We assemble photovoltaic modules and are adding new lines. Each line needs a solar cell stringer machine, which solders copper ribbons from the front of one cell to the back of the next and stacks the finished strings.

1. Quantity: 60 machines a year.
2. Output: 1,600 whole cells an hour, each 182 x 182 mm and 0.2 mm thick.
3. Strings have twelve cells, 2 mm apart, joined by five tinned copper ribbons of 1 x 0.25 mm at 36.4 mm pitch. Ribbon comes on spools 200 mm across, 40 mm wide, with a 30 mm bore.
4. After retooling, the surfaces that carry cells and strings must be wide enough for 210 mm cells.
5. Joints must reach 220 to 250 °C. Cells must not go straight from room temperature to soldering heat, or back.
6. We use alcohol-based flux. Our extraction draws 400 m³/h from above, through a spigot 148 mm in outside diameter.
7. An operator must be able to add at least 180 cells at a time at one end, without stopping the machine or opening a guard.
8. An operator must be able to see both faces of every string. Good and rejected strings are stacked apart.
9. Space: 9.0 m long, 2.4 m wide and 2.6 m high, over everything that sticks out. Cells are soldered 1,000 to 1,250 mm above the floor.
10. Mass: at most 8 tonnes. The machine is rolled into place and then levelled.
11. Supplies: 380 V three-phase with neutral, 50 Hz, fused at 63 A; dry air at 6 bar, from a hose with a G1/2 male thread.
12. Nobody may be able to reach moving or hot parts while it runs. If air or power fails, no lifted assembly may come down.
13. Both long sides must give access for service, with doors that open to at least 95°.

The designer's answer:

**What the output asks of each station**

1,600 cells an hour is one every 2.25 s. Each cell needs five ribbons cut, laid under it and over its neighbour, pressed down, soldered and cooled. The parts are light: twelve cells weigh about 0.2 kg. Timing, heat and gentle handling govern the design.

**Decisions**

1. **Two lanes.** In one lane, a belt step of 0.6 s would leave 1.65 s at rest. Soldering fits into that: lowering the lamps (0.3 s), the pulse (0.4 s) and lifting them (50 mm at 200 mm/s, 0.25 s) take 0.95 s. Laying is harder: drawing the ribbons 467 mm and going back for the next takes 0.93 s at 1,000 mm/s, before feeding, cutting, and placing the cell and its hold-down. Two lanes give each station 4.5 s. They lie 660 mm either side of the centre line, which fits the width.

2. **One cell feed and one robot between the lanes.** The laying point is √(260² + 660²) = 709 mm from the robot's axis, so a bought SCARA with 800 mm reach serves both sides. A robot for each lane would be faster, but the two would need a cell belt and a place to collect hold-downs each, or have to take turns. I drew one robot; the check shows what that does to output.

3. **Infrared heat from above, hot plates below.** Soldering irons would touch five ribbons on every cell. Five 1 kW lamps heat them all without contact. Under the belt, plates at 120, 160 and 80 °C preheat, support soldering and cool in steps.
   - A 15 g cell comes to the lamps from the 120 °C plate. Heating it to 240 °C takes about 15 × 0.8 × 120 = 1.4 kJ. The lamps draw at most 5 kW × 0.4 s = 2 kJ, but only about half their length is over the cell. The pulse thus gives the cell about 1 kJ, enough for only some 200 °C, and must be longer; two lanes leave 4.5 − 0.6 − 0.55 = 3.35 s for it.
   - Between its fixed screw and its sliding one, 628 mm away, a plate grows 628 × 0.0000236 × 140 = 2.1 mm. The slot allows 3 mm each way.

4. **Loose jigs hold the ribbons down.** Fingers on the lamp head would leave with it, while the solder is still soft. A jig of magnetic 430 stainless steel, with sprung 301 fingers, rides on the belt for four steps beyond the lamps. Each lane holds eight jigs, one waits in a nest and one is on its way: eighteen in all, of which the model shows three.

5. **Ribbons are pulled, stretched, then cut.** Each is 350 mm long: over one cell and under the next. A feeder gives 50 mm and a puller 300 mm. The last 8 mm are drawn against a shut clamp; over 580 mm that is 1.4% stretch, which straightens them.

6. **A sloping blade.** One ribbon takes about 40 N to shear. Five at once need 200 N, and the 20 mm bore cylinder gives 188 N. A slope of 0.4° drops the edge 36.4 × tan 0.4° = 0.25 mm from one ribbon to the next. That is a ribbon's thickness, so they part one at a time.

7. **A PTFE glass cloth belt over the hot plates.** It stands the heat but does not stretch. Two springs, each pressed 5 mm at 30 N/mm, pull its idler with 150 N apiece. Silicone lagging on the drive roller gives grip.

8. **Turn each string over, then stack with one gantry.** Each lane finishes a string in 12 × 4.5 = 54 s, so the gantry has 27 s for each. Its full travel of 1,320 mm takes 1.65 s at 800 mm/s, so a second gantry has nothing to do. The turnover shows the back of the string; the gantry then tilts up to 60° to show the front, and lays the string in the good or the reject tray.

9. **Milled steel decks on welded bases.** Separate pads on the frame would each need aligning. A 24 mm plate gives the stands on it one flat face. The decks weigh about 8.04 × 2.05 × 0.024 × 7,850 = 3,110 kg before notches and openings, the largest share of the mass. I split base and deck into a bay and a cabin, so that neither is 8 m long.

10. **Cells arrive in boxes of 210.** Full boxes enter through the upper slot in the end wall and ride through a 740 mm tunnel to a lift. Empty ones leave on a track below. At full output a box lasts 210 × 2.25 s, nearly 8 minutes.

**Making sixty a year**

- Doors, covers, most brackets, trays and jigs: laser-cut and folded sheet, which needs no dedicated tools. Bends and flanges provide the stiffness.
- Frames: sawn S235 tube, 101.6 mm square in the bases, welded. The gantry's rail seats are machined after the canopy is welded, so weld distortion does not reach the rails.
- Suction beams: one 6063 extrusion for all three, with the vacuum gallery in its section. Sixty machines use about 440 m a year, enough for a die.
- Arms (but for the brass dancer arms) and cutter frames: 6061 plate, milled and anodised.
- Blades and anvils: O1 tool steel, hardened and ground. Inside corners have a radius against quench cracks.
- Flux baths: 304 stainless steel, welded and passivated.

**Bought**

Robot, servo motors, actuators, air cylinders, rails, ball screw, belts, suction cups, lamps, heaters, cameras, blower, switchgear, feet and castors.

**Order of assembly**

1. Weld the bases, fit feet and castors, and bolt the bases together.
2. Fit and wire the cabinets inside them, then lay the decks.
3. Build the lanes, turnovers and trays, then the jig return, cell feed and robot. Wire and pipe them.
4. Lower the canopy with its gantry, then the cabin frame with its cell picker.
5. Fit covers, lower doors and light curtains, then roofs and upper doors.

**Check against the brief**

| Need | Verdict |
|---|---|
| 1,600 cells an hour | Missed. The sequence as laid out takes 10.1 s for one cell in each lane, about 710 an hour, and has time for only one pick-up. Overlapping the moves helps, but for two cells the robot needs about 1.8 s of strokes and 1.9 s of swings at top speed, before acceleration, out of 4.5 s. Each lane needs its own robot, at 3.7 / 2 = 1.85 s; cell belt and nest must be shared or doubled. Whether the whole cycle then fits into 4.5 s, with time in hand for emptying trays, is to be tested. |
| Twelve-cell strings, five ribbons | Met: step 184 mm, gap 2 mm. The spools, 200 x 40 mm with a 30 mm bore, sit 240 mm apart |
| Room for 210 mm cells | Met: belts 226 mm, trays 237 mm inside. The boxes' slots in the end wall are only 200 mm wide, so that panel and the tunnel must be changed too |
| 220 to 250 °C, gradual heating | Three plate temperatures provided. The joints miss 220 °C with the 0.4 s pulse, which must be longer; their temperature is then to be tested |
| Extraction | Collar bore 148.6 mm takes the spigot; fume capture to be tested. The hoods stand over the lamps; the flux baths have lids but no hood, so alcohol vapour in the cabin must be measured. Each bath needs suction into the fume duct, and a flow switch that cuts lamps, heaters and blower if the draught fails |
| Loading 180 cells | Met: 210 |
| Both faces seen, strings sorted | Sorting met. Both faces are turned to view, but from the front the rear lane's backs are seen at a grazing angle. The rear turnover needs a middle stop, where they face the front; to be tested |
| Space | Met: about 8,094 x 2,104 x 2,306 mm over switches, buttons and pivots |
| Soldering height | Met: belt at 1,114 mm |
| Mass | Met: 7,000 kg, estimated. Sixteen castors carry 438 kg each on average, rated 600 kg. At least twelve must share the load, so the worst one's load on an uneven floor must be worked out. Sixteen screw feet level the machine |
| 63 A supply | Heaters and lamps draw at most 17.6 kW, or 27 A. The total is estimated at 40 A, and the second robot adds about 10 A on one phase. That fills the 50 A main breaker, so the single-phase loads must be shared out anew; to be tested |
| Air | G1/2 socket met. The cylinders are rated at 6 bar, and will get a little less from a 6 bar supply; to be tested |
| No reach to moving parts | Missed by the machine alone. The light curtains leave slots of about 240 mm above the deck and 110 mm under the canopy, and stand some 80 mm from the turnover arms, too near to stop them in time. The discharge end has only a single beam, and six of the bay's lower doors have neither lock nor switch. Through the box slots in the end wall a hand can reach the belts behind them. The cabin's upper doors have switches but no guard locking: it must be worked out whether robot and jig arm stop before a hand gets there; if not, these doors need it too. Clear doors with guard locking must replace the curtains and close the discharge end, the six lower doors need locks and the belts nip guards; emptying a tray then stops the bay, and with it both lanes. Until then, the line's fence must keep people back from the bay. |
| Nothing lifted comes down | Missed in part. Main lifts have brakes or rod locks. Blades and jaws can sink up to 10 mm, a tilted gantry beam can swing level, a turnover with its cups up can swing over, cups lose their cells when the air is dumped, and the electromagnets drop their jigs when power fails. Blades, jaws, tilt and turnovers need spring-applied locks, and the cups non-return valves, whose holding time is to be tested. The magnets must be permanent ones that a current releases. |
| Doors to 95° | Met: 107° at the tightest. The bay's clear doors must reach 95° too |

**To do next**

The model that follows has none of these changes yet; all four hold up its release.

1. Guard the bay and the box slots, settle whether the cabin's upper doors need guard locking, and secure what can fall.
2. Vent the flux baths.
3. Lay out both robots.
4. Lengthen the pulse, stop the rear lane's strings where they face the front, and try both.

design.py (build123d, millimetres) builds the pieces and their assembly, and ends with product, the parts list, where each made piece names the folder of its shop programs. Its other words: bodies: what moves as one, the first standing still; joins: how the copies of a body hold; joints: a tree, each at 0 in the pose drawn; stops: copies that meet at the end of a range; loops: pins that close a linkage; couples: gears, screws, belts and cables; cables: drawn only; order: each copy with the way it comes from, and how far; show: about six seconds of the product at work; yearly: how many are made in a year; spec: the ratings, loads, sizes and flows of such a product; drives: what moves each axis; tools: tool points with their payload; harnesses: wires and cables with their ends, holds and runs, cut to length. Part 1 of 9:

FILE: design.py
"""Two-lane infrared tabber-stringer for silicon solar cells. Work flows from the cabin toward -x, into the open bay."""

import math
from collections import defaultdict, namedtuple
from contextlib import contextmanager
from functools import cache

from build123d import *


# ---- Stock and screws
T30, T16, T14, T13, T11 = 0.3, 1.52, 1.9, 2.28, 3.04  # sheet, by gauge
P5, P6, P8, P10, P13, P16, P19, P25 = 4.76, 6.35, 7.94, 9.53, 12.7, 15.88, 19.05, 25.4  # plate
LONG_BEND_R = 3  # inside, on long covers
G18, G38, G12, G34, G114, G112 = 9.73, 16.66, 20.96, 26.44, 41.91, 47.8  # ISO 228 pipe threads, G1/8 to G1 1/2
TIGHT, KEYED, K5, N7 = 0.03, 0.02, 0.01, 0.015  # the interference of a pin, a keyed hub, a journal in its bearing, and a bearing in its seat
CENTRE_HOLE = 3  # deep, 60 degrees
UNEF_12 = 12.7  # 1/2-28 UNEF
PITCH = {UNEF_12: 0.907, G18: 0.907, G38: 1.337, G12: 1.814, G34: 1.814, G114: 2.309, G112: 2.309}
PITCH |= {3: 0.5, 4: 0.7, 5: 0.8, 6: 1, 8: 1.25, 10: 1.5, 12: 1.75, 14: 1.5, 16: 2, 18: 1, 20: 2.5, 22: 1.5}  # M14, M18 and M22 are fine
CLEARANCE = {4: 4.5, 5: 5.5, 6: 6.6, 8: 9, 10: 11, 12: 13.5}
SCREW_SLIDE = 3  # screws that lie far apart stand in slots this much longer than wide
HEAD = {4: 7, 5: 8.5, 6: 10, 8: 13, 10: 16, 12: 18}  # ISO 4762
BUTTON_HEAD = {4: 7.6, 5: 9.5, 6: 10.5}  # ISO 7380
HEX_KEY = {4: 3, 5: 4, 6: 5, 8: 6, 10: 8, 12: 10}
COUNTERBORE = {4: 8, 5: 10, 6: 11, 8: 15, 10: 18, 12: 20}
SCREW_STANDARDS = {"Cap": "ISO4762", "Button": "ISO7380", "Hexagon": "ISO4017"}
SCREW_LENGTHS = (6, 8, 10, 12, 16, 20, 25, 30, 35, 40, 45, 50, 55, 60, 65, 70)

# ---- Envelope and frames
LENGTH, WIDTH, HEIGHT = 8050, 2060, 2300
SPLIT = 3840  # where the bay's frame meets the cabin's
SKIN = WIDTH / 2
SETBACK = 45  # from the skin to the frame
TUBE, TUBE_WALL = 101.6, P5  # bases, posts and the gantry's screw beam
BEAM, BEAM_WALL = 76.2, 3.175  # canopy and roof beams
VENT_D, VENT_FROM_END = 6, 40
FRAME_Y = SKIN - SETBACK
TUBE_Y, BEAM_Y = FRAME_Y - TUBE / 2, FRAME_Y - BEAM / 2
CROSS_LENGTH, JOIST_LENGTH = 2 * (FRAME_Y - TUBE), 2 * (FRAME_Y - BEAM)
SECTIONS = {"Bay": (SETBACK, SPLIT), "Cabin": (SPLIT, LENGTH - SETBACK)}
INNER_LEGS = {"Bay": (880, 2300), "Cabin": (5220, 6560)}  # behind door seams
DECK, DECK_T, DECK_INSET = 875, 24, 5
FRAME_TOP = DECK - DECK_T
CASTOR_H, CASTOR_D, CASTOR_TRAIL, CASTOR_Y = 134, 100, 30, 945
CASTOR_XS = (180, 985, 2175, 3535, 3950, 5135, 6345, 7825)
FOOT_D, FOOT_H, FOOT_STUD, FOOT_THREAD, FOOT_Y = 90, 40, 125, 20, 948
FOOT_XS = (70, 868, 2378, 3435, 3812, 4955, 6575, LENGTH - 70)
FOOT_BAR_T, FOOT_ROOM = 15.875, 50  # the tapped bar, and the hole over each stud
FRAME_LOW = CASTOR_H + FOOT_BAR_T
FLOOR_Z = FRAME_LOW + TUBE
LEG_LENGTH = FRAME_TOP - TUBE - FLOOR_Z
TIE_BOLT_ZS, TIE_BOLT_LENGTH, SOCKET_HOLE_D = (340, 660), 25, 30
LIFTING_THREAD = 16  # for eye bolts in the decks
CABLE_HOLE_D = 100
CABLE_HOLES = {
    "Bay": [(1512, 340), (1517, -81), (2160, -195), (3330, 0)],
    "Cabin": [(4040, -810), (4350, 0), (5990, 0), (6850, 0)],
}
POST_FOOT, POST_FOOT_T = 150, P13
ROOF_T, COVER_T = T14, T16
ROOF = HEIGHT - ROOF_T - COVER_T  # top of the upper frames
ROOF_SCREW_Y, ROOF_HOLE_D = FRAME_Y - 18, 10  # wide holes take up the welded frames' tolerance, along and across
ROOF_WASHER = (5.3, 15, 1)  # ISO 7093
POST_LENGTH = ROOF - DECK - POST_FOOT_T
CANOPY = 1855  # underside of the fascia
CANOPY_TOP = CANOPY + COVER_T + BEAM  # top of the canopy's lower beams
BAY_JOIST_X, LAMP_BEAM_Y = 2070, 330
LAMP_BEAM_LENGTH = SPLIT - BEAM - BAY_JOIST_X - BEAM / 2
EXHAUST_D, EXHAUST_LENGTH = 152.4, 30
FUME_DUCT, FUME_PIPE_D, HOOD, HOOD_TOP = (JOIST_LENGTH, 340, 72), 76.2, (460, 320, 60), 1390
FUME_PIPE_L = ROOF - FUME_DUCT[2] - HOOD_TOP
FLUE_D, FLUE_AT, FLUE_HOLE_D = 38.1, (4940, -180, DECK + 80), 55  # the blower's exhaust pipe, by its lower end
FLUE_L = ROOF - FUME_DUCT[2] - FLUE_AT[2]

# ---- Covers and doors
SKIRT, COVER_TOP = 120, 2296
COVER_LENGTH, COVER_Z = COVER_TOP - SKIRT, (COVER_TOP + SKIRT) / 2
CORNER, CHAMFER, CORNER_COVER = 150, 70, 95  # from the sharp corner: to the doors, the chamfer and the red strip
STRIP_W, STRIP_PROUD, RETURN, CORNER_R = 50, 3, 38, 6
TAB_W, TAB_DEPTH, TAB_SCREW, TAB_Y = 40, 80, 66, 800  # fixing tabs of the upright covers
JOINT_W, JOINT_TAB_Y = 80, 600
BAY_END, CABIN_START, CABIN_END = SPLIT - JOINT_W / 2, SPLIT + JOINT_W / 2, LENGTH - CORNER
WALL_LENGTHS = {"Bay": BAY_END - CORNER, "Cabin": CABIN_END - CABIN_START, "End": WIDTH - 2 * CORNER}
FASCIA_FLANGE, FASCIA_R, FASCIA_NOTCH = 75, 5, 66
SILL, SILL_T, SILL_LEG = 122, T13, 75
RAIL_LOW, RAIL_T, RAIL_LIP, RAIL_SCREW = 808, 2, 24, 33
RAIL_HOLE_D = 6.5  # under the screws' heads, wide for the drilling's tolerance over a rail's length
DOOR_T, DOOR_R, DOOR_DEPTH, DOOR_GAP, PIVOT = T16, 0.8, 20, 4, 10
LOWER_DOOR, UPPER_DOOR = (124, 805), (883.5, 2292.5)  # 6 under the head rail, for the roof beam's sag and the welded frame's tolerance
ROD_D, ROD_END_D, ROD_END, ROD_SEAT, ROD_CHAMFER = 7.938, 6, 7, 12, 1  # pivot rods
ROD_SHOULDER = sum(LOWER_DOOR) / 2 - SILL  # from the rod's middle
LONG_ROD = ROOF + ROOF_T + T11 + ROD_CHAMFER + 3 - DECK + ROD_SEAT  # 3 for the welded frame's tolerance
PIVOT_BUSH_L, DOOR_FLOAT = 12, 0.8  # a bush in the head rail is screwed down to this over its door, once the roof is on
HEAD_RAIL_L, HEAD_RAIL_W, HEAD_RAIL_SCREWS = WALL_LENGTHS["Cabin"] + 30, 80, 5  # it holds the upper doors' rods
HEAD_RAIL_PITCH, HEAD_RAIL_V = (WALL_LENGTHS["Cabin"] - 200) / (HEAD_RAIL_SCREWS - 1), ROOF_SCREW_Y - SKIN + HEAD_RAIL_W / 2
HOOK_D, HOOK_INSET = 4, 28  # for the coater's hooks
DOOR_SWING, JOINT_SWING, CORNER_SWING = 111, 113, 107  # until the door's face meets its neighbour, the joint strip or a red strip
MAGNET_T, MAGNET_W, MAGNET_LONG, MAGNET_SHORT = 3, 20, 3000, 200
GRILLE, GRILLE_CUT, GRILLE_PROUD, GRILLE_Z = 250, 224, 10, 452
END_GRILLE_X = 175  # off its door's middle
HANDLE, HANDLE_CUT, HANDLE_INSET = (32, 140), (24, 112), 48
LOCK_D, LOCK_Z = 19, 224
LOCK_SPINDLE_D, LOCK_CAM, LOCK_KEEPER_D, LOCK_KEEPER_OFF = 8, (12, 3), 25, (6, 4)  # the cam turns behind a hole in the base's tube
DOOR_HOOK, HOOK_FREE = (16, 60), 30  # on the door beside a locking one, and how far that must be open to free it
WINDOW, WINDOW_LAP, PANE_T, SCREEN_T = (335, 1066), 35, 4, T16
SHORT_WINDOW, SHORT_WINDOW_Y = (335, 812), 108
SLOT_ROWS, SLOT_ROW_PITCH, SLOT_W = 24, 44, 12
SLOT_PATTERNS = ((3, 108, 80), (2, 150, 108))  # count, pitch and length, in turn
HMI, HMI_CUT, HMI_AT = (315, 205), (297, 187), (72, -553)
SWITCH_THREAD, SWITCH_BARREL = 18, 80  # coded door switches
SWITCH_MAGNET_D, SWITCH_MAGNET_T, SWITCH_GAP = 25, 7, 2.5  # each door's coded magnet, and the gap to its switch
CURTAIN_Y, CURTAIN_Z, CURTAIN_BAR, CURTAIN_HOLES, CURTAIN_OFF = 962, 1430, 630, 666, 22
BARRIER_X, BARRIER_Z = 75, 1320
BAY_STOP_AT = (3770, SKIN, 1350)  # the stop button at the back
STOP_BOX, STOP_BOX_Y, STOP_BOX_Z = (40, 110, 40), -915, 1400  # the one at the front, behind the corner post

# Lower doors: width from seam to seam, the side of the handle, the grille's place across, and what locks it:
# a key, or a hook behind the locking door beside it.
Door = namedtuple("Door", "width hand grille lock")
LOWER_DOORS = {
    "Corner door": Door(730, 1, 0, None),
    "Plain bay door": Door(710, 1, None, "hook"),
    "Locking bay door": Door(710, -1, 0, "key"),
    "Left wide door": Door(750, 1, 0, None),
    "Right wide door": Door(750, -1, 0, None),
    "Vented cabin door": Door(670, 1, 0, "hook"),
    "Locking cabin door": Door(670, -1, None, "key"),
    "Plain end door": Door(880, 1, None, "hook"),
    "Locking end door": Door(880, -1, END_GRILLE_X, "key"),
}
UPPER_DOOR_W = WALL_LENGTHS["Cabin"] / 6

# ---- Bought drives, at their catalogue sizes. A rating is: rated, peak (N or N m), speed (mm or degrees a second).
FLANGE, FLANGE_BOLTS, SPIGOT_D = 60, 49.5, 50  # 60 flange, four M5 on a circle of 70
GEARBOX_L, GEAR_FLANGE_T, GEAR_SHAFT_D, GEAR_SHAFT_L = 78, 6, 16, 37
SERVO_L, BRAKE_SERVO_L, STEPPER_L, SERVO_FLANGE_T, SERVO_SHAFT_D, SERVO_SHAFT_L = 100, 136, 56, 7.5, 14, 30
Key = namedtuple("Key", "wide proud deep")
KEYS = {14: Key(5, 2, 2.3), 16: Key(5, 2, 2.3), 20: Key(6, 2.5, 2.8)}  # DIN 6885, by the shaft's diameter
HUB_RELIEF = 6  # a blind hub has a recess for the slotting tool
END_WASHER = (5.3, 20, 1.5)
BELT_RATING = (12, 36, 1800)  # 1.27 N m and 3000 rpm through 10:1
SWING_RATING = (12, 36, 360)
SPOOL_RATING = (4, 12, 1200)  # 0.32 N m and 3000 rpm through 15:1: an empty spool still pays out 1040 mm/s
Guided = namedtuple("Guided", "name stroke width thick body gap plate rod rod_pitch screw screw_pitch rating")
SMALL = Guided("Small guided", 10, 83, 36, 47, 6, 10, 12, 54, 5, 28, (188, 220, 100))  # bore 20, at 6 and 7 bar
LARGE = Guided("Large guided", 50, 112, 48, 87, 10, 12, 16, 78, 6, 40, (480, 560, 200))  # bore 32
LOCKING = LARGE._replace(name="Locking guided", body=119)  # a spring locks its rod when the air is off
TABLE = Guided("Slide table", 30, 85, 42, 85, 2, 12, 12, 44, 6, 50, (450, 520, 200))  # twin bore 25; it locks likewise
TABLE_T, TABLE_RAIL, TABLE_HOLES = 13, (36, 6), (50, 50)  # its table runs on a ball guide along the body's side
Actuator = namedtuple("Actuator", "name stroke motor folded rating")
GANTRY_ACTUATOR = Actuator("Gantry", 200, BRAKE_SERVO_L, True, (700, 2100, 500))  # lead 10
LIFT_ACTUATOR = Actuator("Lift", 200, BRAKE_SERVO_L, False, (700, 2100, 500))
PULLER_ACTUATOR = Actuator("Puller", 500, SERVO_L, False, (350, 1050, 1000))  # lead 20
ACTUATOR_ENDS, ACTUATOR_W, ACTUATOR_H, ACTUATOR_FOOT, ACTUATOR_HOLES, SLIDER_L = 170, 60, 65, 8, 72, 90
ROUND_PIVOT, ROUND_NOSE, ROUND_ROD_D, ROUND_ROD_OUT, ROD_EYE = 76, 22, 10, 28, 43  # ISO 6432, bore 25
LIFT_STUD_D, LIFT_MOTOR = 8, (42, 42, 90)  # the turnovers' electric cylinders have the same barrel
FINGER_GAP = 26  # what a closing gap leaves at least: ISO 13854 asks 25
LIFT_ROD_OUT = ROUND_NOSE + FINGER_GAP
Rail = namedtuple("Rail", "width high screw sink top block_w block_l holes block_screw")
RAIL_15 = Rail(15, 15, 4, 5.3, 28, 34, 61.4, (26, 26), 4)
RAIL_20 = Rail(20, 17.5, 5, 8.5, 30, 44, 92.2, (50, 32), 5)
ROLLER_D, ROLLER_AXLE_D, BELT_T = 60, 15, 1
ROLLER_RATING = (2, 4, 600)
BEARING_6002, BEARING_6004 = (15, 20.4, 32, 9), (20, 27, 42, 12)  # bore, between the rings, outside, width
CUP_D, CUP_LENGTH, LONG_CUP, CUP_THREAD = 15, 39, 64, 5
CUP_DIP = 1  # the free lips' lowest level, under a belt's top: the bellows are squeezed by this and the cell
MAGNET_D, MAGNET_H = 40, 20
# Push-in fittings: the stud, the hexagon, the body, its passage, and how far along it each hose leaves sideways.
Fitting = namedtuple("Fitting", "thread stud flats body length bore legs")
FITTINGS = {
    "Straight fitting": Fitting(G18, 5, 14, 13.5, 20, 5, ()),
    "Elbow fitting": Fitting(G38, 9, 27, 26, 36, 12, (21,)),
    "Triple fitting": Fitting(G34, 12, 32, 31, 94, 20, (22, 50, 78)),
}
FITTING_HEX, FITTING_LEG, FITTING_LEG_D, FITTING_BORE = 6, 38, 24, 10
BRACKET_W, BRACKET_H, BRACKET_FOOT = 120, 305, 90

# ---- Conveyors and tracks
LANE_Y, BELT_TOP = 660, 1114
ROLLER_Z = BELT_TOP - BELT_T - ROLLER_D / 2
WIDE, NARROW = 236, 126  # between the side bars
BELT_MARGIN, RIM_D, RIM_W, STATOR_D, LEAD_STUD = 5, 61.8, 1.8, 50, 12
ROLLER_END, ROLLER_HUB = WIDE / 2 - 3, 28  # the drive roller, from its middle, and the depth of its bore
ROLLER_TIP = WIDE / 2 + BEARING_6002[3] + 2
BAR_T, BAR_H, BAR_END, TAKE_UP = P13, 63.5, 36, 12
BAR_GROOVE, BAR_GROOVE_Z, BAR_GROOVE_END = (8, 2.5), 14, 60
CROWN, CROWN_FLAT = 0.25, 110  # the lanes' rollers fall by this from their middle part to their ends
LAGGING_T, LAGGING_BOND = 3, 0.05  # silicone on the drive rollers, which grips the PTFE cloth
CORE_D = ROLLER_D - 2 * LAGGING_T
DRAW_IN, DRAW_OUT, DRAW_THREAD, AXLE_FLATS = 15, 25, 6, 12  # a screw through each bar's nose draws the idler along a slot
DRAW_SLOT = (DRAW_IN + DRAW_OUT + ROLLER_AXLE_D + 6, AXLE_FLATS + 0.1)
BAR_NOSE, NOSE_R, DRAW_SCREW_L = 46, 12, 60
BELT_SPRING = (6.6, 12, 20)  # bore, outside and fitted length: 25 free, so each gives the glass cloth 150 N, hot or cold
LOCK_PLATE, LOCK_PLATE_NOSE, LOCK_SCREWS = (210, 44), 20, (60, 140)  # it locks an outfeed idler's axle; its screws, behind the axle
BED_H = 40
STAND_T, STAND_W, STAND_H, STAND_SLOT = P8, 60, 221, (130, 12)
STAND_SPAN = WIDE + 2 * BAR_T
STAND_HOLE_D = 7  # ISO 273 coarse for M6, as a conveyor's stands lie far apart
Conveyor = namedtuple("Conveyor", "name idler_x drive_x stand_xs motor_side")
OUTFEED = Conveyor("Outfeed", 130, 3130, (400, 1550, 2700), 1)
SOLDER = Conveyor("Solder", 5680, 3330, (3700, 4990), -1)
BED_L, BED_VOIDS = OUTFEED.drive_x - OUTFEED.idler_x - ROLLER_D - 2 * (DRAW_IN + 2), [(55 * (k - 1.5), 51) for k in range(4)]
Track = namedtuple("Track", "name rollers width centres drop")
LONG_TRACK = Track("Long track", "Wide", WIDE, 720, ROLLER_Z - DECK)
CELL_TRACK = LONG_TRACK._replace(name="Cell track", centres=600)
JIG_TRACK = LONG_TRACK._replace(name="Jig track", centres=900)
RETURN_TRACK = Track("Return track", "Narrow", NARROW, LONG_TRACK.centres, 44)
LIFT_TRACK = Track("Lift track", "Narrow", NARROW, 180, 44)
TRACK_T, TRACK_FOOT = T11, 30

# ---- Cells and hot plates
CELL_W, CELL_GAP, CELL_T, CELL_CORNER = 182, 2, 0.2, 7
INDEX = CELL_W + CELL_GAP  # one step of the belt: one cell, one set of ribbons and one jig
RIBBONS, RIBBON_W, RIBBON_T = 5, 1, 0.25
RIBBON_VS = [(k - (RIBBONS - 1) / 2) * CELL_W / RIBBONS for k in range(RIBBONS)]  # across the lane
SIGHT_V = sum(RIBBON_VS[-2:]) / 2  # between two ribbons, where the sensors see the bare cell
RIBBON_INSET = 8  # from a cell's edge to the ribbon's end
RIBBON_L = CELL_W + INDEX - 2 * RIBBON_INSET  # over one cell and under the next
STRING_CELLS, STRING_T = 12, CELL_T + 2 * RIBBON_T
BELT_SLOT, BELT_HOLE_PITCH = (8, 2.5), INDEX / 2  # a row under each ribbon: it holds the tails, and then the cell
HOT_PLATES, HOT_PLATE_L, HOT_PLATE_GAP, HOT_PLATE_T, INSULATION_T = 3, 748, 6, 24.5, 3
PLATE_SCREW_X, PLATE_PIN, PLATE_SLIDE = HOT_PLATE_L / 2 - 60, (6, 16), 6  # one end is screwed tight; the other slides on a shoulder screw
HOT_PLATE_W = WIDE - 2 * INSULATION_T
PLATE_HOLE_XS = (3660, 4505, 5350)  # in the decks, clear of the cross tubes
CARTRIDGE_D, CARTRIDGE_L, NIPPLE_THREAD, NIPPLE_HEX = 10, 200, 14, (17, 6)
NIPPLE_IN, NECK_D, NECK_L, NECK_ROOM = 10, 12, 17, 17  # a cartridge's thread in the plate, its neck, and the neck's hole in the side bar
SUCTION_GROOVE, SUCTION_GROOVE_L, PLATE_GALLERY_D, PLATE_RISER_D = (6.35, 2), HOT_PLATE_L - 30, 13, 8

# ---- Turnovers and trays
TURN_Z, TURN_STAND_XS, TURN_STAND_V = 1268, (208, 2830), 200  # v: outward from the lane's middle
CUP_REACH = 85  # from a suction beam's axis to its lips
TURN_DROP = TURN_Z - CUP_REACH - BELT_TOP + CUP_DIP
TURN_BEAM = (290, 2750)
UPRIGHT_W, UPRIGHT_TOP, UPRIGHT_FOOT, GUSSET = 120, 1312, (110, 130), (48, 400)
TURN_RAIL_L, TURN_ARM_T, TURN_ARM_H, LUG = 160, P19, 80, (60, 44)
LUG_Z = TURN_Z - TURN_ARM_H / 2 - TURN_DROP - LIFT_ROD_OUT
ROTARY, ROTARY_SHAFT_D, ROTARY_SHAFT_L = (180, 84, 100), 20, 60
TURN_RATING, TURN_LIFT_RATING = (7, 8, 180), (590, 690, 150)
SUCTION_W, SUCTION_H, SUCTION_WALL, SUCTION_BORE = 40, 80, 5, 20  # the suction beams' section
SUCTION_CORE, SUCTION_THROAT = 19.6, 4  # the bore as extruded: its ends are reamed
SUCTION_GALLERY = (14, 32)  # its floor and roof
TWIN_SPAN, TWIN_BAR, TWIN_SADDLE = 100, (14, 10), (30, 5, 14)  # a cup holder: between its cups, its bar, and each cheek that straddles the beam
STRING_X = 1570  # the middle of a string when it is taken: both beams have a pair of cups over each cell
CAP_D, CAP_T, CAP_SPIGOT, CAP_SEAT, VACUUM_BORE = 80, 8, 30, 34, 8
JOURNAL_HUB_D, JOURNAL_HUB = 48, 43
JOURNAL_END = TURN_BEAM[0] - TURN_STAND_XS[0] + RAIL_15.top - 2  # from the beam's end
IDLE_SHOULDER = TURN_STAND_XS[1] - RAIL_15.top - TURN_ARM_T + 2 - TURN_BEAM[1]
IDLE_TIP = IDLE_SHOULDER + BEARING_6004[3] + 2
TRAY_X, TRAY_Y, TRAY_Z, TRAY = 1580, 210, 1180, (2540, 240, 70)
TRAY_POST_XS, TRAY_POST, TRAY_FOOT, CRADLE_W, BUFFER_T = (940, 2030), 50.8, 120, 70, 10
BUFFER_NOTCH = (60, 30)  # room for the gantry's beam
SENSOR_X, SENSOR_V, SENSOR_Z = 3400, 150, 1160  # z: the top of the post's arm
GUARD, GUARD_X, GUARD_V, GUARD_RIM, GUARD_FOOT = (440, 190), 3660, 146, 14, 26

# ---- Gantry, over the rear tray
GANTRY_X, GANTRY_RAIL_XS, GANTRY_SCREW_X = 1450, (900, 1960), 1290
GANTRY_RAIL_L, GANTRY_RAIL_SCREWS, GANTRY_RAIL_PITCH = 1470, 8, 180  # every third hole
BRIDGE_W, BRIDGE_BACK, BRIDGE_WEBS = 160, 110, 50  # back: its middle, behind the suction beam's
BRIDGE_L = GANTRY_RAIL_XS[1] - GANTRY_RAIL_XS[0] + 80
BRIDGE_VOIDS = [(-52.5, 45), (0, 40), (52.5, 45)]
PAD_CUT = 3  # what is milled off the pads of rails and screw once the canopy is welded
RAIL_PAD, RAIL_SEAT_L, RAIL_SEAT_R = (50.8, 9.525), GANTRY_RAIL_L + 40, 10
SUPPORT_PAD = (RAIL_PAD[0], 90, P13 - PAD_CUT)
RAIL_BEAM = 88.9
RAIL_BEAM_TOP = CANOPY_TOP + RAIL_PAD[1] + RAIL_BEAM
BRIDGE_TOP = CANOPY_TOP + PAD_CUT - RAIL_20.top
BRIDGE_LOW = BRIDGE_TOP - BED_H
SCREW_D, SCREW_LEAD, SCREW_L, SCREW_Z = 25, 25, 1450, CANOPY_TOP + TUBE / 2
SCREW_START_Y, SCREW_BUFFER = -585, (32, 50, 20)  # bore, outside and length
LIMIT_REACH, LIMIT_GAP = LANE_Y + BRIDGE_W / 2 + 8, 3  # the limit switches, from the middle of the travel and over the bridge
JOURNAL_D, JOURNAL_L, DRIVE_END_D, DRIVE_END_L, COUPLING_L = 20, 53, 17, 25, 66
SUPPORT_AXIS, SUPPORT_HOLES, SUPPORT_EAR = 34, 70, 50  # BK20 and BF20
FIXED_HOUSING, FREE_HOUSING = (-45, -2), (-7, 19)  # along the screw, from the ends of its thread
SCREW_BEAM_X = GANTRY_SCREW_X - SUPPORT_AXIS - SUPPORT_PAD[2] - TUBE / 2
NUT_D, NUT_L, NUT_FLANGE_T, NUT_HOLES = 47, 57, 12, (30, 52)
NUT_BRACKET_W, NUT_BRACKET_GAP = 62, SCREW_D + 3
HANGER_W, HANGER_LOW, HANGER_TOP_PLATE = 110, 1495, (160, 115)
LIFT_MIDDLE_Z, SLIDE_Z, GANTRY_LIFT = 1675, 1610, (-30, 150)
SLIDE_W, CROSSBAR, CROSSBAR_Z = 130, 25.4, 1463
ARM_SPAN, ARM_T, ARM_W, ARM_TOP = 580, P19, 50.8, 1775
TILT_Z, TILT, TILT_RATING = 1375, 60, (19, 22, 90)
BUSH_BORE, BUSH_D, BUSH_L, TILT_SHAFT_D, TILT_PIN_D = 15, 21, 15, 14.93, 10  # ISO 2795 bushes
CRANK_BORE = TILT_SHAFT_D - TIGHT
CRANK_T, CRANK_PIN, TILT_PIVOT_Z, TILT_STROKE = P16, (60, -10), 1745, 125
TILT_STOP_D, TILT_STOP_L, TILT_STOP_R, TILT_SLOT_W = 8, 36, 36, 11  # a dowel in each arm; the ends of a slot in the crank meet it
CRANK_X = (ARM_SPAN + ARM_T + CRANK_T) / 2 + 0.1
TILT_CYLINDER_X = CRANK_X + CRANK_T / 2 + 7.1
GANTRY_BEAM_L, GANTRY_BEAM_Z = 2400, 1298
VACUUM_PORT = (-40, SUCTION_W / 2, 21)  # on the beam
DUCT, DUCT_X = (720, 100, 40), 920
BRIDGE_MODULE, BRIDGE_MODULE_X = (130, 120, 70), 1053
BRIDGE_Y = TRAY_Y + BRIDGE_BACK
# Drag chains: the links outside and inside, their radius and pitch, and from the fixed end to the moving end and to the bend.
Chain = namedtuple("Chain", "high wide room radius pitch moving bend")
TRAVEL_CHAIN, LIFT_CHAIN = Chain(35, 73, (25, 57), 75, 46, 850, 1082), Chain(23, 48, (18, 37), 48, 31, 52, 180)
TRAVEL_CHAIN_Y, LIFT_CHAIN_X, LIFT_CHAIN_Z, CHAIN_TAIL, CHAIN_TIE, CHAIN_COMB, CHAIN_BOSS = -580, 1345, 1740, 90, 30, 8, 14
DRIVER_X, DRIVER_W, DRIVER_ARM, DRIVER_TOP = 958, 170, 55, RAIL_BEAM_TOP + 2 * TRAVEL_CHAIN.radius
SLIDE_EAR_W, SLIDE_EAR_TOP, EJECTOR = 50, 1705, (150, 40, 24)
INSPECTION_LAMP_XS, INSPECTION_LAMP_L, INSPECTION_LAMP = (3050, 3250), 1000, (60, 62)
STRING_CAMERA_X, STRING_CAMERA_Z, CAMERA_PLATE, CAMERA_OFF = SPLIT - BEAM, CANOPY_TOP + 55, (60, 230), 75

# ---- Soldering lanes; but for the string cutter
LAY_X = 5540  # where the robot lays the cells
JIG_LAG = INDEX  # from that cell to the jig, which lands on the middle of the cell before it
LAMP_X, JIG_ARM_X = LAY_X - 4 * INDEX, LAY_X - JIG_LAG - 7 * INDEX
GRIP_Z = BELT_TOP + 3 + TABLE.stroke  # the top of the puller's toe; raised like this, it passes over the jigs
RIBBON_Z = GRIP_Z + 1
ANVIL_T, ANVIL_H, ANVIL_LEAD, ANVIL_THROAT = 9, 25, (6, 2), 224  # beside the throat two horns guide the blade
STRING_GAP_X = LAY_X - (STRING_CELLS + 0.5) * INDEX  # where the gap between two cells stands under the blade
Cutter = namedtuple("Cutter", "name x level window")
STRING_CUTTER = Cutter("String cutter", STRING_GAP_X + ANVIL_T, BELT_TOP - 0.5, (ANVIL_THROAT, 10))
RIBBON_CUTTER = Cutter("Ribbon cutter", 5790, RIBBON_Z, (190, 26))
CUTTER_W, CUTTER_EARS, EAR_H = 270, 316, 20
BLADE_L, BLADE_T, BLADE_H, BLADE_LIFT, BLADE_RAKE, SHEAR_GAP = 240, 17, 30, 8, 15, 0.02
BLADE_SLOPE, RIBBON_SHEAR = 0.4, 40  # the edge's slope parts one ribbon at a time, with this force
KEEPER_H, KEEPER_T, KEEPER_PLAY, KEEPER_SLOT = 2 * P25, P25, 0.05, P8
KEEPER_NOTCH, KEEPER_SCREWS = (SMALL.width + 8, 11), CUTTER_W - 14
JAW_L, JAW_H, JAW_W, JAW_TOE, TOE_T, QUENCH_R = 164, 20, P25, 30, 4, 0.762
JAW_PAD = (6, 3)  # polyurethane: it shares the cylinder's force among the ribbons
JAW_LUGS, JAW_LUG = 196, (8, 24, 21)  # between the lower jaw's screws; each lug's thickness, width and height
JAW_FRAME_W, JAW_FRAME_H = 224, SMALL.stroke + JAW_H + 63
GRIP_TOE_T, TOE_RAMP, TOE_SLOPE, GRIP_WEB, GRIP_LUG_H = 1.5, 2, 30, (5, 18), 36  # the puller's jaw: a thin toe on a web, under an arm that clears a jig
GRIP_FROM = JAW_TOE - TOE_RAMP - JAW_PAD[0]  # from a jaw's back to its pad, and in the puller to the ribbons' heads
GRIP_VEE, GRIP_VEE_XS = 0.3, [GRIP_FROM + k * JAW_PAD[0] / 5 for k in range(1, 5)]  # grooves across the toe: their edges bite the ribbons' tin
STUB_GUIDE, STUB_GROOVE = (125, 170, P13), 1.3  # five covered grooves from the clamp to the anvil
FEEDER_Z = RIBBON_Z + STUB_GROOVE - STUB_GUIDE[2] - LARGE.thick / 2
CLAMP_X = RIBBON_CUTTER.x + P19 + LARGE.body + LARGE.gap + LARGE.plate
PULLER_X, PULLER_V = RIBBON_CUTTER.x - ANVIL_T - LARGE.stroke - GRIP_FROM, 205  # x: the face that carries the gripper
PULL_TO_CUT = RIBBON_L - LARGE.stroke  # the feeder has given the rest
STRETCH = 8  # the last of that pull, against the shut clamp: 1.4% of the 580 between the jaws
PULL_TO_LAY = PULLER_X + GRIP_FROM - (LAY_X - INDEX - CELL_W / 2 + RIBBON_INSET)  # the heads are in place, and the gripper stands between two jigs
PULL = PULL_TO_LAY + JAW_TOE - GRIP_FROM + 1  # the toe has left the heads
TABLE_Z, PULLER_BRACKET, PULLER_COLUMN = 962, (64, 125), 70  # the slide table's underside; its bracket's foot and width
CHUTE_X, CHUTE_L, CHUTE_SLOPE = LAY_X + CELL_W / 2 + 3, 118, 12  # it leads the cut tails down to the belt, and ends at the next cell's edge
CHUTE_TOE, CHUTE_GROOVE, CHUTE_SCREW_X = 4, (6.35, 3), 40
LAMPS, LAMP_PITCH, LAMP_L, LAMP_D, LAMP_CAP = 5, 36, 355, 11, (20, 15, 9)
LEAD_HOLE_D, LEAD_HOLE_SPAN = 10, 333
LAMP_BOX, LAMP_BOX_TOP, LAMP_BOX_T = (360, 200, 70), 1212, T14
REFLECTOR_L, PLENUM, LAMP_DROP = 336, 20, 45
LAMP_LIFT_V, LAMP_ARM_W, LAMP_FAN, LAMP_FAN_HOLES = -215, 110, 80, 71.5
PYROMETER_AT, PYROMETER_L, PYROMETER_SIGHT_D = (SIGHT_V, 21), 30, 12  # it looks between two lamps and through the jig's window at the cell
BATH_X, BATH_L, BATH_FLOOR, BATH_RIM, BATH_TOP = 6230, 240, RIBBON_Z - 54, RIBBON_Z - 8, RIBBON_Z + 6
DRIP_L, DRIP_FLOOR, DRIP_DEEP, DRAIN_AT = 320, 1025, 30, (55, 8)  # the tray holds the whole bath; the cock, from the middle of the bath's floor
BATH_W = STAND_SPAN - 2 * P5
BATH_ROD_D, BATH_ROD_X, DIP_BAR_D, DIP_BAR_Z = 9.525, 85, 14.287, BATH_FLOOR + 15
SPOOL_X, SPOOL_PITCH, SPOOL_Z, SPOOL_D, SPOOL_W, SPOOL_BORE, SPOOL_FLANGE = 7280, 240, 1500, 200, 40, 30, 5
SPOOL_WOUND_D = 190  # on a core of 100
PANEL_X, PANEL_V, PANEL_H, PANEL_FOOT = (6450, 7900), -95, 700, 70
GUIDE_SPAN, GUIDE_PLAY = 0.2 - 2 * PANEL_V, 1.2  # from a holder to its pin's head, and the room in which the acetal roller grows when warm
GUIDE_X, GUIDE_D, GUIDE_L, GUIDE_BORE, GUIDE_GROOVE = 6500, 30, GUIDE_SPAN - GUIDE_PLAY, 8.2, (2, 2)  # a groove's floor and depth
GUIDE_PIN_D, GUIDE_SEAT_D, GUIDE_SEAT_L, GUIDE_HEAD = 7.938, 7.8, 17, (12, 3)
SHOULDER_D, SPINDLE_HUB_D, SPINDLE_HUB, SPINDLE_THREAD, SPINDLE_NOSE, THREAD_RELIEF = 8, 36, 32, 10, 21, 3
DANCER_L, DANCER_Z, DANCER_SWING, DANCER_T = 130, RIBBON_Z + 110, 25, P10
SPOOL_VS = [v + DANCER_T + 0.4 for v in RIBBON_VS]  # each spool stands in the plane of its groove on the dancer
DANCER_BACK = DANCER_L - (SPOOL_WOUND_D + GUIDE_D) / 2  # its pivot, upstream of the spool's axis
DANCER_SENSOR, DANCER_SENSOR_L = (-22, 0, -10), 36  # from the pivot: the arm covers more of its face as it sinks
JIG, JIG_PLATE_T, JIG_RIM, COMB_T = (INDEX - 50, 220, CUP_LENGTH - MAGNET_H - CUP_DIP), T11, 24, T30  # the gripper works in the 50 between two
JIG_WINDOWS = ((10, 38), (50, 80))  # on each side of its middle; the outer one is open
FINGER_PITCH, FINGER_W, FINGER_SET, COMB_SPINE, COMB_LAP = 44, 3, 0.3, 8, 16  # set: how far the jig's weight bends each finger, at 0.18 N

# ---- Cell feed, robot and jig return, on the centre line
JIG_TRACK_X, CELL_TRACK_X, BOX_TRACK_X = 5000, 6380, 7650
JIG_PICK_X = 5310  # where a jig waits for the robot, turned across by the jig arm
GUIDE_RISE, GUIDE_SKIRT, GUIDE_PLAY = 12, 23, 0.5  # nest and box stops bridge a track: over its belt, down its sides, and across a jig
NEST_LEAD, NEST_END, BOX_STOP_W, SKIRT_SCREW = (80, 12), 25, 25, 16.5
BACKLIGHT, BACKLIGHT_RIM, BACKLIGHT_FIXING = (204, WIDE, 36), 6, (140, 26)  # its screws: apart, and under the belt
CELL_PICK_X = CELL_TRACK_X - (CELL_TRACK.centres - ROLLER_D - BACKLIGHT[0]) / 2 + TAKE_UP
REJECT_BIN, REJECT_BIN_Y = (240, 240, 70), -340
CELL_CAMERA_X, CELL_CAMERA_Z = CELL_PICK_X + 29, ROOF - 130  # the back of its plate
PICKER_X, PICKER_REACH, PICKER_LIPS, PICKER_RISE = 6850, 250, 1200, 10
PICKER_Z = PICKER_LIPS + LONG_CUP  # the underside of its plate, which stays above an empty box's fingers
PICKER_BACK, PICKER_SLIDER_Z, PICKER_ACTUATOR_Z = 54, 1475, 1485
PICKER_HANGER_X, PICKER_HANGER_Z = PICKER_X + PICKER_BACK + ACTUATOR_H, (1305, ROOF - 5)
CUPS_ALONG, CUPS_ACROSS, CUP_MARGIN, GALLERY_D, GALLERY_Z = 92, 110, 14, 3.5, 7.5
BOX_X, BOX_POCKET, BOX_H, BOX_T, BOX_PAD_T, STACK_H = PICKER_X + PICKER_REACH, CELL_W + 1, 55, T13, 3, 42
BOX_W, BOX_BASE, BOX_FINGER, BOX_FINGERS_APART = BOX_POCKET + 2 * BOX_T, BOX_POCKET - 4 * BOX_T, 24, 90
PICK_LEVEL = BOX_T + BOX_PAD_T + STACK_H  # the lift holds the top cell level with the cell belt
BOX_DROP = LONG_TRACK.drop - RETURN_TRACK.drop
SHELF_Y, SHELF_W, SHELF_LEG, BOX_SLIDER_Z, BOX_ACTUATOR_Z = (-98, 118), 160, 112, 975, 885
LIFT_WELL_X, LIFT_WELL_Y, LIFT_WELL_R = 270, (-110, 186), 12
BOX_PORT_W, BOX_PORT_ZS = 200, ((944, 1030), (BELT_TOP, 1176))  # for empty boxes and for full ones
TUNNEL_X, TUNNEL_ROOM = (7300, 8040), (BOX_W + 2, BOX_H + 5)  # it guides the full boxes, and keeps arms from the lift
WATCH_PITCH, NOZZLE_D, NOZZLE_L, NOZZLE_SLIT = 36, 10, 80, (7, 0.8)
ROBOT_X, ROBOT_Z, PEDESTAL, PEDESTAL_PLATE = 5800, 1200, 152.4, 250
ROBOT_ARMS, ROBOT_SWING, ROBOT_FOLD = (425, 375), 132, 145
ROBOT_LEVELS = (190, 262, 440)  # the tops of base, inner arm and outer arm, over the robot's foot
QUILL_D, QUILL_END, QUILL_L, QUILL_STROKE = 25, 130, 600, 200
TOOL_FLANGE, ROBOT_BASE = (50, 30), (150, 140)
HEAD_DROP = ROBOT_Z + QUILL_END - P13 - CUP_LENGTH - BELT_TOP + CUP_DIP  # until the cups are squeezed on a cell, and the magnet meets a jig
JIG_ARM_Z = BELT_TOP + JIG[2] + 0.5 + MAGNET_H
JIG_LIFT_BACK = 75

# ---- Electrics and air, in the bases
CABINET_FLOOR = FLOOR_Z + T11
BACKPLATE, BACKPLATE_Y, BACKPLATE_FOOT = (1190, 420), -600, 120
POWER_PANEL_X, DRIVE_PANEL_X = 5870, 4550
DIN_RAIL_L, DIN_RAIL_Z, DIN_RAIL_H = 1190, 300, 7.5  # EN 60715, 35 wide
PANEL_DUCT, PANEL_DUCT_Z, DUCT_SLOT, DUCT_PITCH = (1100, 60, 60), 90, 19, 25
# Width along the rail, height and depth, from left to right.
DIN_UNITS = {
    "Terminal row": (150, 90, 70),
    "Safety relay": (90, 99, 114),
    "Controller": (190, 100, 75),
    "Board holder": (144, 108, 25),
    "Power supply": (85, 125, 133),
    "Heater regulator": (72, 120, 150),
    "Branch breakers": (162, 85, 74),
    "Contactor": (55, 114, 135),
    "Main breaker": (90, 85, 74),
    "End stop": (9.5, 50, 45),
}
BOARD, BOARD_SEAT, CHANNELS, CHANNEL_PITCH, HEADER_H = (140, 100, 1.6), 14, 6, 18, 12  # the fuse board has two rows of channels
OUTLETS = [(k * CHANNEL_PITCH - 56, side * 40) for side in (1, -1) for k in range(CHANNELS)]
BOARD_INLET, BOARD_CORNER = (56, -37), 1
DOUBLED = ("Contactor", "Heater regulator")
SAFETY_TERMINALS = {
    1: [*(f"I{k + 1}" for k in range(9)), "Bay valves", "Cabin valves", "gantry valves", "dump valve"],
    -1: ["doors", "supply", "valves in", "outputs in", "CAN supply in", "outputs", "CAN supply", "status", "K1", "K2"],
}
BRANCH_POLES, POLE_PITCH = (3, 3, 5, 5, 3, 3, 3, 3), 5.6
SERVO_DRIVES, SERVO_DRIVE = 4, (120, 168, 170)  # three axes each
ROBOT_CONTROLLER, ROBOT_CONTROLLER_AT = (380, 350, 180), (5890, 560)
BLOWER_X, BLOWER_PORTS, BLOWER_PORT_Z, BLOWER_FACE = 4250, 115, 40, 250
MANIFOLD_D, MANIFOLD_L, MANIFOLD_BORE, MANIFOLD_NECK, MANIFOLD_PORT = 57.15, 105, 36, 18, 75
MANIFOLD_FLOOR, MANIFOLD_RELIEF = 8, (4, 1.9)
FILTER_L, FILTER_HEAD, FILTER_BOWL, FILTER_BOWL_AT, RELIEF_AT = 190, 70, (100, 200), 120, 55  # along the filter from the blower
OUTLET_ELBOW = (80, 60)  # to its leg, and up that
DUCT_HOSE_D, DUCT_HOSE_R, DUCT_HOSE_LAP, DUCT_HOSE_BENDS = 44, 150, 30, (260, 400)  # its bends, above its lower end
VALVE_ISLANDS, VALVES, VALVE_PITCH = {"Bay": (570, 0), "Cabin": (6960, -700)}, 17, 19
ISLAND_L = VALVES * VALVE_PITCH + 20
EARTH_XS, EARTH_Y, FLOOR_LANE_Y = {"Bay": 3600, "Cabin": 6330}, -740, -800
# On the end panel: across, height, and the hole.
END_FITTINGS = {
    "Main switch": (-700, 520, 22.3),
    "Mains gland": (-400, 330, 32.3),
    "Air inlet": (800, 330, 28.3),
    "Stop button": (-400, 1350, 22.3),
    "Signal lamp": (0, 2100, 22.3),
}
AIR_UNIT_AT = (600, 560)
SWITCH_BLOCK = (90, 70, 65)

# ---- Cable trays: length, width and depth. Ties pass through slots between their lanes.
CABLE_TRAYS = {
    "Bay cable tray": (3730, 400, 60),
    "Cabin cable tray": (4060, 400, 60),
    "Cross cable tray": (420, 400, 60),
    "Riser cable tray": (920, 125, 30),
    "Top cable tray": (CROSS_LENGTH, 125, 30),
    "Roof cable tray": (3700, 125, 30),
}
CABLE_TRAY_T, CABLE_TRAY_R, CABLE_TRAY_Y, CABLE_LANE, TIE_PITCH, TIE_SLOT, TIE_HOLE_D = T16, 5, 400, 25, 150, (14, 6), 6.5
CABLE_TRAY_EAR, CABLE_TRAY_XS = 20, {"Bay": 1965, "Cabin": sum(SECTIONS["Cabin"]) / 2}
TIE_STATIONS = dict(zip(CABLE_TRAYS, (24, 25, 2, 5, 11, 23)))
TIE_REACH = 140  # from where a line enters a tray to its first tie, at least
RISER_X, RISER_LOW, TOP_TRAY_Z, TOP_TRAY_WINDOW = 65, 1120, 2135, 160
ROOF_TRAYS = {"Bay": (1940, -780), "Cabin": (5900, -275)}
UNDER_DECK = 785  # where lines cross from a tray to a hole
TRAY_MOUTH_X = 7985  # where lines from the end panel turn into the trays

# ======== Layout: where each copy stands, what fastens it, what moves it, and in which order it is fitted
X, Y, Z = Vector(1, 0, 0), Vector(0, 1, 0), Vector(0, 0, 1)
BOTH = (-1, 1)
SIDES = {-1: "front", 1: "rear"}

# A hole in a piece's own coordinates. It starts at "at" and runs "depth" along "way".
# kind: "clear" (for a screw of thread d, counterbored by sink), "tapped" (through a wall), "blind" (tapped),
# "plain" (through), "fit" (through, reamed or bored), "gallery" (blind, with the drill's point) or "seat" (with a flat floor).
Drilled = namedtuple("Drilled", "kind d at way depth sink")

PLACES = defaultdict(list)  # piece: the places of its copies
HOLES = defaultdict(list)  # piece: its holes for screws and pins
BODY_OF = {}  # copy: the body that carries it
SOCKETS = defaultdict(list)  # bought piece: its sockets, terminals and ports
JOINS, JOINTS, DRIVES, COUPLES, LOOPS, STOPS, TOOLS, CABLES, HARNESSES = [], [], [], [], [], [], [], [], []
ORDERS = [[]]  # the order of assembly, then the groups that are being built aside


def seat(at, up=Z, along=X):
    """The place of a piece whose z points along up, and whose x points along along."""
    return Location(Plane(at, x_dir=along, z_dir=up))


def facing(at, out):
    """The place of a piece on a wall: its z points out of the wall, its y upward."""
    return seat(at, out, Z.cross(out))


def piece_of(copy):
    return copy.rpartition("-")[0]


def place_of(copy):
    return PLACES[piece_of(copy)][int(copy.rpartition("-")[2]) - 1]


def point(place, at):
    return (place * Pos(at)).position


def direction(place, way):
    return point(place, way) - place.position


def numbers(vector):
    return [round(v, 4) + 0.0 for v in Vector(vector)]


def corners(dx, dy, z=0):
    return [(i * dx / 2, j * dy / 2, z) for i in BOTH for j in BOTH]


def diagonal(dx, dy, z=0):
    return [(i * dx / 2, i * dy / 2, z) for i in BOTH]


def row(count, pitch):
    return [(k - (count - 1) / 2) * pitch for k in range(count)]


def new_copy(piece, place, body="frame", **joins):
    """A copy of the piece. joins: weld, press, glue and so on, each with the copy or copies that it is joined to."""
    PLACES[piece].append(place)
    copy = f"{piece}-{len(PLACES[piece])}"
    BODY_OF[copy] = body
    for how, others in joins.items():
        JOINS.extend([copy, other, how] for other in ([others] if isinstance(others, str) else others))
    return copy


def step(copies, come=Z, travel=40):
    """A step of the order. come: the side that the copies come from, a list of moves, or how they are made in place."""
    if isinstance(come, str):
        ORDERS[-1].append({"put": copies, "in_place": come})
    elif isinstance(come, list):
        ORDERS[-1].append({"put": copies, "path": [numbers(move) for move in come]})
    else:
        ORDERS[-1].append({"put": copies, "from": numbers(come), "travel": travel})


def put(piece, place, come=Z, travel=40, body="frame", **joins):
    copy = new_copy(piece, place, body, **joins)
    step([copy], come, travel)
    return copy


def put_unit(fixed, moving, place, on, moves, come=Z, travel=40, moved=Pos()):
    """A bought unit: its fixed part on one body, its moving part on another."""
    pair = [new_copy(fixed, place, on), new_copy(moving, place * moved, moves)]
    step(pair, come, travel)
    return pair


@contextmanager
def group(name, come=Z, travel=40):
    """What is put inside is built aside first, and then fitted as one."""
    ORDERS.append([])
    yield
    steps = ORDERS.pop()
    ORDERS[-1].append({"group": name, "steps": steps})
    step([f"@{name}"], come, travel)


def hole(copy, kind, d, at, way, depth, sink=0):
    """Gives the copy's piece a hole, stated in the machine's coordinates."""
    back = place_of(copy).inverse()
    at, way = point(back, at), direction(back, way)
    drilled = Drilled(kind, d, numbers(at), numbers(way), round(depth, 3), sink)
    from_behind = drilled._replace(at=numbers(at + way * depth), way=numbers(-way))
    if drilled not in HOLES[piece_of(copy)] and (sink or from_behind not in HOLES[piece_of(copy)]):
        HOLES[piece_of(copy)].append(drilled)


def screws(d, top, into, spots, grip, out=Z, wall=None, bite=None, sink=0, between=(), head="Cap", aside=None, run_on=0, wide=None):
    """Screws of thread d through top and between, into tapped holes. spots and out are in top's coordinates.
    grip: from a spot to the tapped face; wall: its thickness, if tapped through; bite: the longest reach past that face;
    aside: where they are brought from, if not straight along their axes; run_on: how far top's hole goes on, into a bore;
    wide: the size of the through holes, if it is not the usual clearance."""
    out = direction(place_of(top), out)
    length = max(n for n in SCREW_LENGTHS if n <= grip - sink + (bite or 2 * d))
    copies = []
    for spot in spots:
        at = point(place_of(top), spot)
        for copy in (top, *between):
            hole(copy, "plain" if wide else "clear", wide or d, at, -out, grip + run_on, sink if copy == top else 0)
        hole(into, "tapped" if wall else "blind", d, at - out * grip, -out, wall or length + sink - grip + 2 * PITCH[d])
        copies.append(new_copy(f"{head} screw M{d}x{length}", Location(Plane(at - out * sink, z_dir=out)), BODY_OF[into]))
    step(copies, [out * (length + sink + 2), aside] if aside else out, length + sink + 2)
    return copies


def joint(name, kind, on, at, axis, span=None, **more):
    """A joint, and the body of the same name that it moves."""
    JOINTS.append({"name": name, "type": kind, "on": on, "moves": name, "at": numbers(at), "axis": numbers(axis), **more})
    if span:
        JOINTS[-1]["range"] = list(span)


def drive(name, by, rating, brake=False):
    rated, peak, speed = rating
    DRIVES.append({"joint": name, "by": by, "rated": rated, "peak": peak, "speed": speed, "brake": brake})


def tool(copy, at, payload_kg):
    TOOLS.append({"on": copy, "at": numbers(at), "payload_kg": payload_kg})


# ---- Frames
Base = namedtuple("Base", "tops lows legs top_crosses low_crosses floor")
Upper = namedtuple("Upper", "posts top_beams low_beams joists")

LEGS = ("Corner leg", "Inner leg", "Inner leg", "Joint leg")
BASES, DECKS, UPPERS, SILLS, RAILS, WAYS, TRACK_SIDES = {}, {}, {}, {}, {}, {}, {}

# The runs of lower doors: the middle of each at floor level, and the way it faces.
WALLS = {
    **{("Bay", s): (Vector((CORNER + BAY_END) / 2, s * SKIN, 0), Y * s) for s in BOTH},
    **{("Cabin", s): (Vector((CABIN_START + CABIN_END) / 2, s * SKIN, 0), Y * s) for s in BOTH},
    ("End", 0): (Vector(0, 0, 0), -X),
}


def wall_place(wall, z):
    middle, out = WALLS[wall]
    return facing(middle + Z * z, out)


def to_deck(d, copy, spots, grip, out=Z, **more):
    deck = DECKS["Bay" if place_of(copy).position.X < SPLIT else "Cabin"]
    screws(d, copy, deck, spots, grip, out, wall=DECK_T if d > 6 else None, **more)


def leg_stations(name):
    x0, x1 = SECTIONS[name]
    return x0 + TUBE / 2, *INNER_LEGS[name], x1 - TUBE / 2


def lay_base(name):
    """A welded base with its sills, feet and castors."""
    x0, x1 = SECTIONS[name]
    middle, stations = (x0 + x1) / 2, leg_stations(name)
    low_z, top_z = FRAME_LOW + TUBE / 2, FRAME_TOP - TUBE / 2
    with group(f"{name.lower()} base", X, 200):
        lows = {-1: put(f"{name} bottom tube", Pos(middle, -TUBE_Y, low_z))}
        low_crosses = [put("End cross tube" if x < TUBE else "Cross tube", seat((x, 0, low_z), Z, Y), weld=lows[-1]) for x in stations]
        lows[1] = put(f"{name} bottom tube", Pos(middle, TUBE_Y, low_z), Y, weld=low_crosses)
        bars = {s: put(f"{name} foot bar", seat((middle, s * TUBE_Y, CASTOR_H + FOOT_BAR_T / 2), Z * s), -Z, weld=lows[s]) for s in BOTH}
        kinds = dict(zip(stations, LEGS if name == "Bay" else LEGS[::-1]))
        faces = {"Joint leg": X if name == "Bay" else -X}
        legs = {s: [put(kinds[x], seat((x, s * TUBE_Y, FLOOR_Z + LEG_LENGTH / 2), faces.get(kinds[x], Y * s), Z), weld=lows[s]) for x in stations] for s in BOTH}
        tops = {s: put(f"{name} top tube", Pos(middle, s * TUBE_Y, top_z), weld=legs[s]) for s in BOTH}
        floor = put(f"{name} floor", Pos(middle, 0, FLOOR_Z), travel=700, weld=low_crosses)
        top_crosses = [put("Cross tube", seat((x, 0, top_z), Z, Y), travel=120, weld=tops.values()) for x in stations]
        level = FRAME_TOP - TUBE
        for s in BOTH:
            piece = f"{name} cable tray"
            place = Pos(CABLE_TRAY_XS[name], s * CABLE_TRAY_Y, level - CABLE_TRAYS[piece][2])
            WAYS[name, s] = put(piece, place, [-Z * 10, X * 4200], weld=top_crosses)
        if name == "Cabin":
            WAYS["cross"] = put("Cross cable tray", seat((middle, 0, level), Z, Y), travel=120, weld=[WAYS[name, s] for s in BOTH])
        for s in BOTH:
            SILLS[name, s] = put(f"{name} sill", wall_place((name, s), SILL), Y * s, weld=lows[s])
        if name == "Bay":
            SILLS["End", 0] = put("End sill", wall_place(("End", 0), SILL), -X, weld=low_crosses[0])
        for s in BOTH:
            for x in (x for x in FOOT_XS if x0 < x < x1):
                put("Levelling foot", Pos(x, s * FOOT_Y, 0), -Z)
                hole(bars[s], "tapped", FOOT_THREAD, (x, s * FOOT_Y, CASTOR_H + FOOT_BAR_T * (1 + s) / 2), Z * -s, FOOT_BAR_T)
                hole(lows[s], "plain", FOOT_ROOM, (x, s * TUBE_Y, FRAME_LOW), Z, TUBE_WALL)
            for x in (x for x in CASTOR_XS if x0 < x < x1):
                put("Castor", Pos(x, s * CASTOR_Y, CASTOR_H), -Z)
                hole(bars[s], "tapped", FOOT_THREAD, (x, s * CASTOR_Y, CASTOR_H + FOOT_BAR_T * (1 + s) / 2), Z * -s, FOOT_BAR_T)
    BASES[name] = Base(tops, lows, legs, top_crosses, low_crosses, floor)


def lay_tie_bolts():
    """At the joint the legs stand back to back. Bolts draw the two walls together; they go in through holes in the far walls."""
    for s in BOTH:
        for z in TIE_BOLT_ZS:
            at, leg = Vector(SPLIT, s * TUBE_Y, z), BASES["Bay"].legs[s][-1]
            hole(leg, "clear", 12, at, -X, TUBE_WALL)
            hole(leg, "plain", SOCKET_HOLE_D, at - X * TUBE, X, TUBE_WALL)
            put(f"Cap screw M12x{TIE_BOLT_LENGTH}", seat(at - X * TUBE_WALL, -X, Y), -X, TUBE + TIE_BOLT_LENGTH)
            put("Nut M12", seat(at + X * TUBE_WALL, X, Y), X, TUBE)


def lay_deck(name):
    x0, x1 = SECTIONS[name]
    DECKS[name] = put(f"{name} deck", Pos(SPLIT, 0, DECK))
    for s in BOTH:
        spots = [((x0 + x1) / 2 + dx - SPLIT, s * TUBE_Y, 0) for dx in row(3, (x1 - x0) / 2 - 350)]
        screws(10, DECKS[name], BASES[name].tops[s], spots, DECK_T, wall=TUBE_WALL, sink=11, bite=10)
        for x in (x0 + 600, x1 - 600):
            hole(DECKS[name], "tapped", LIFTING_THREAD, (x, s * (FRAME_Y - TUBE - 30), DECK), -Z, DECK_T)
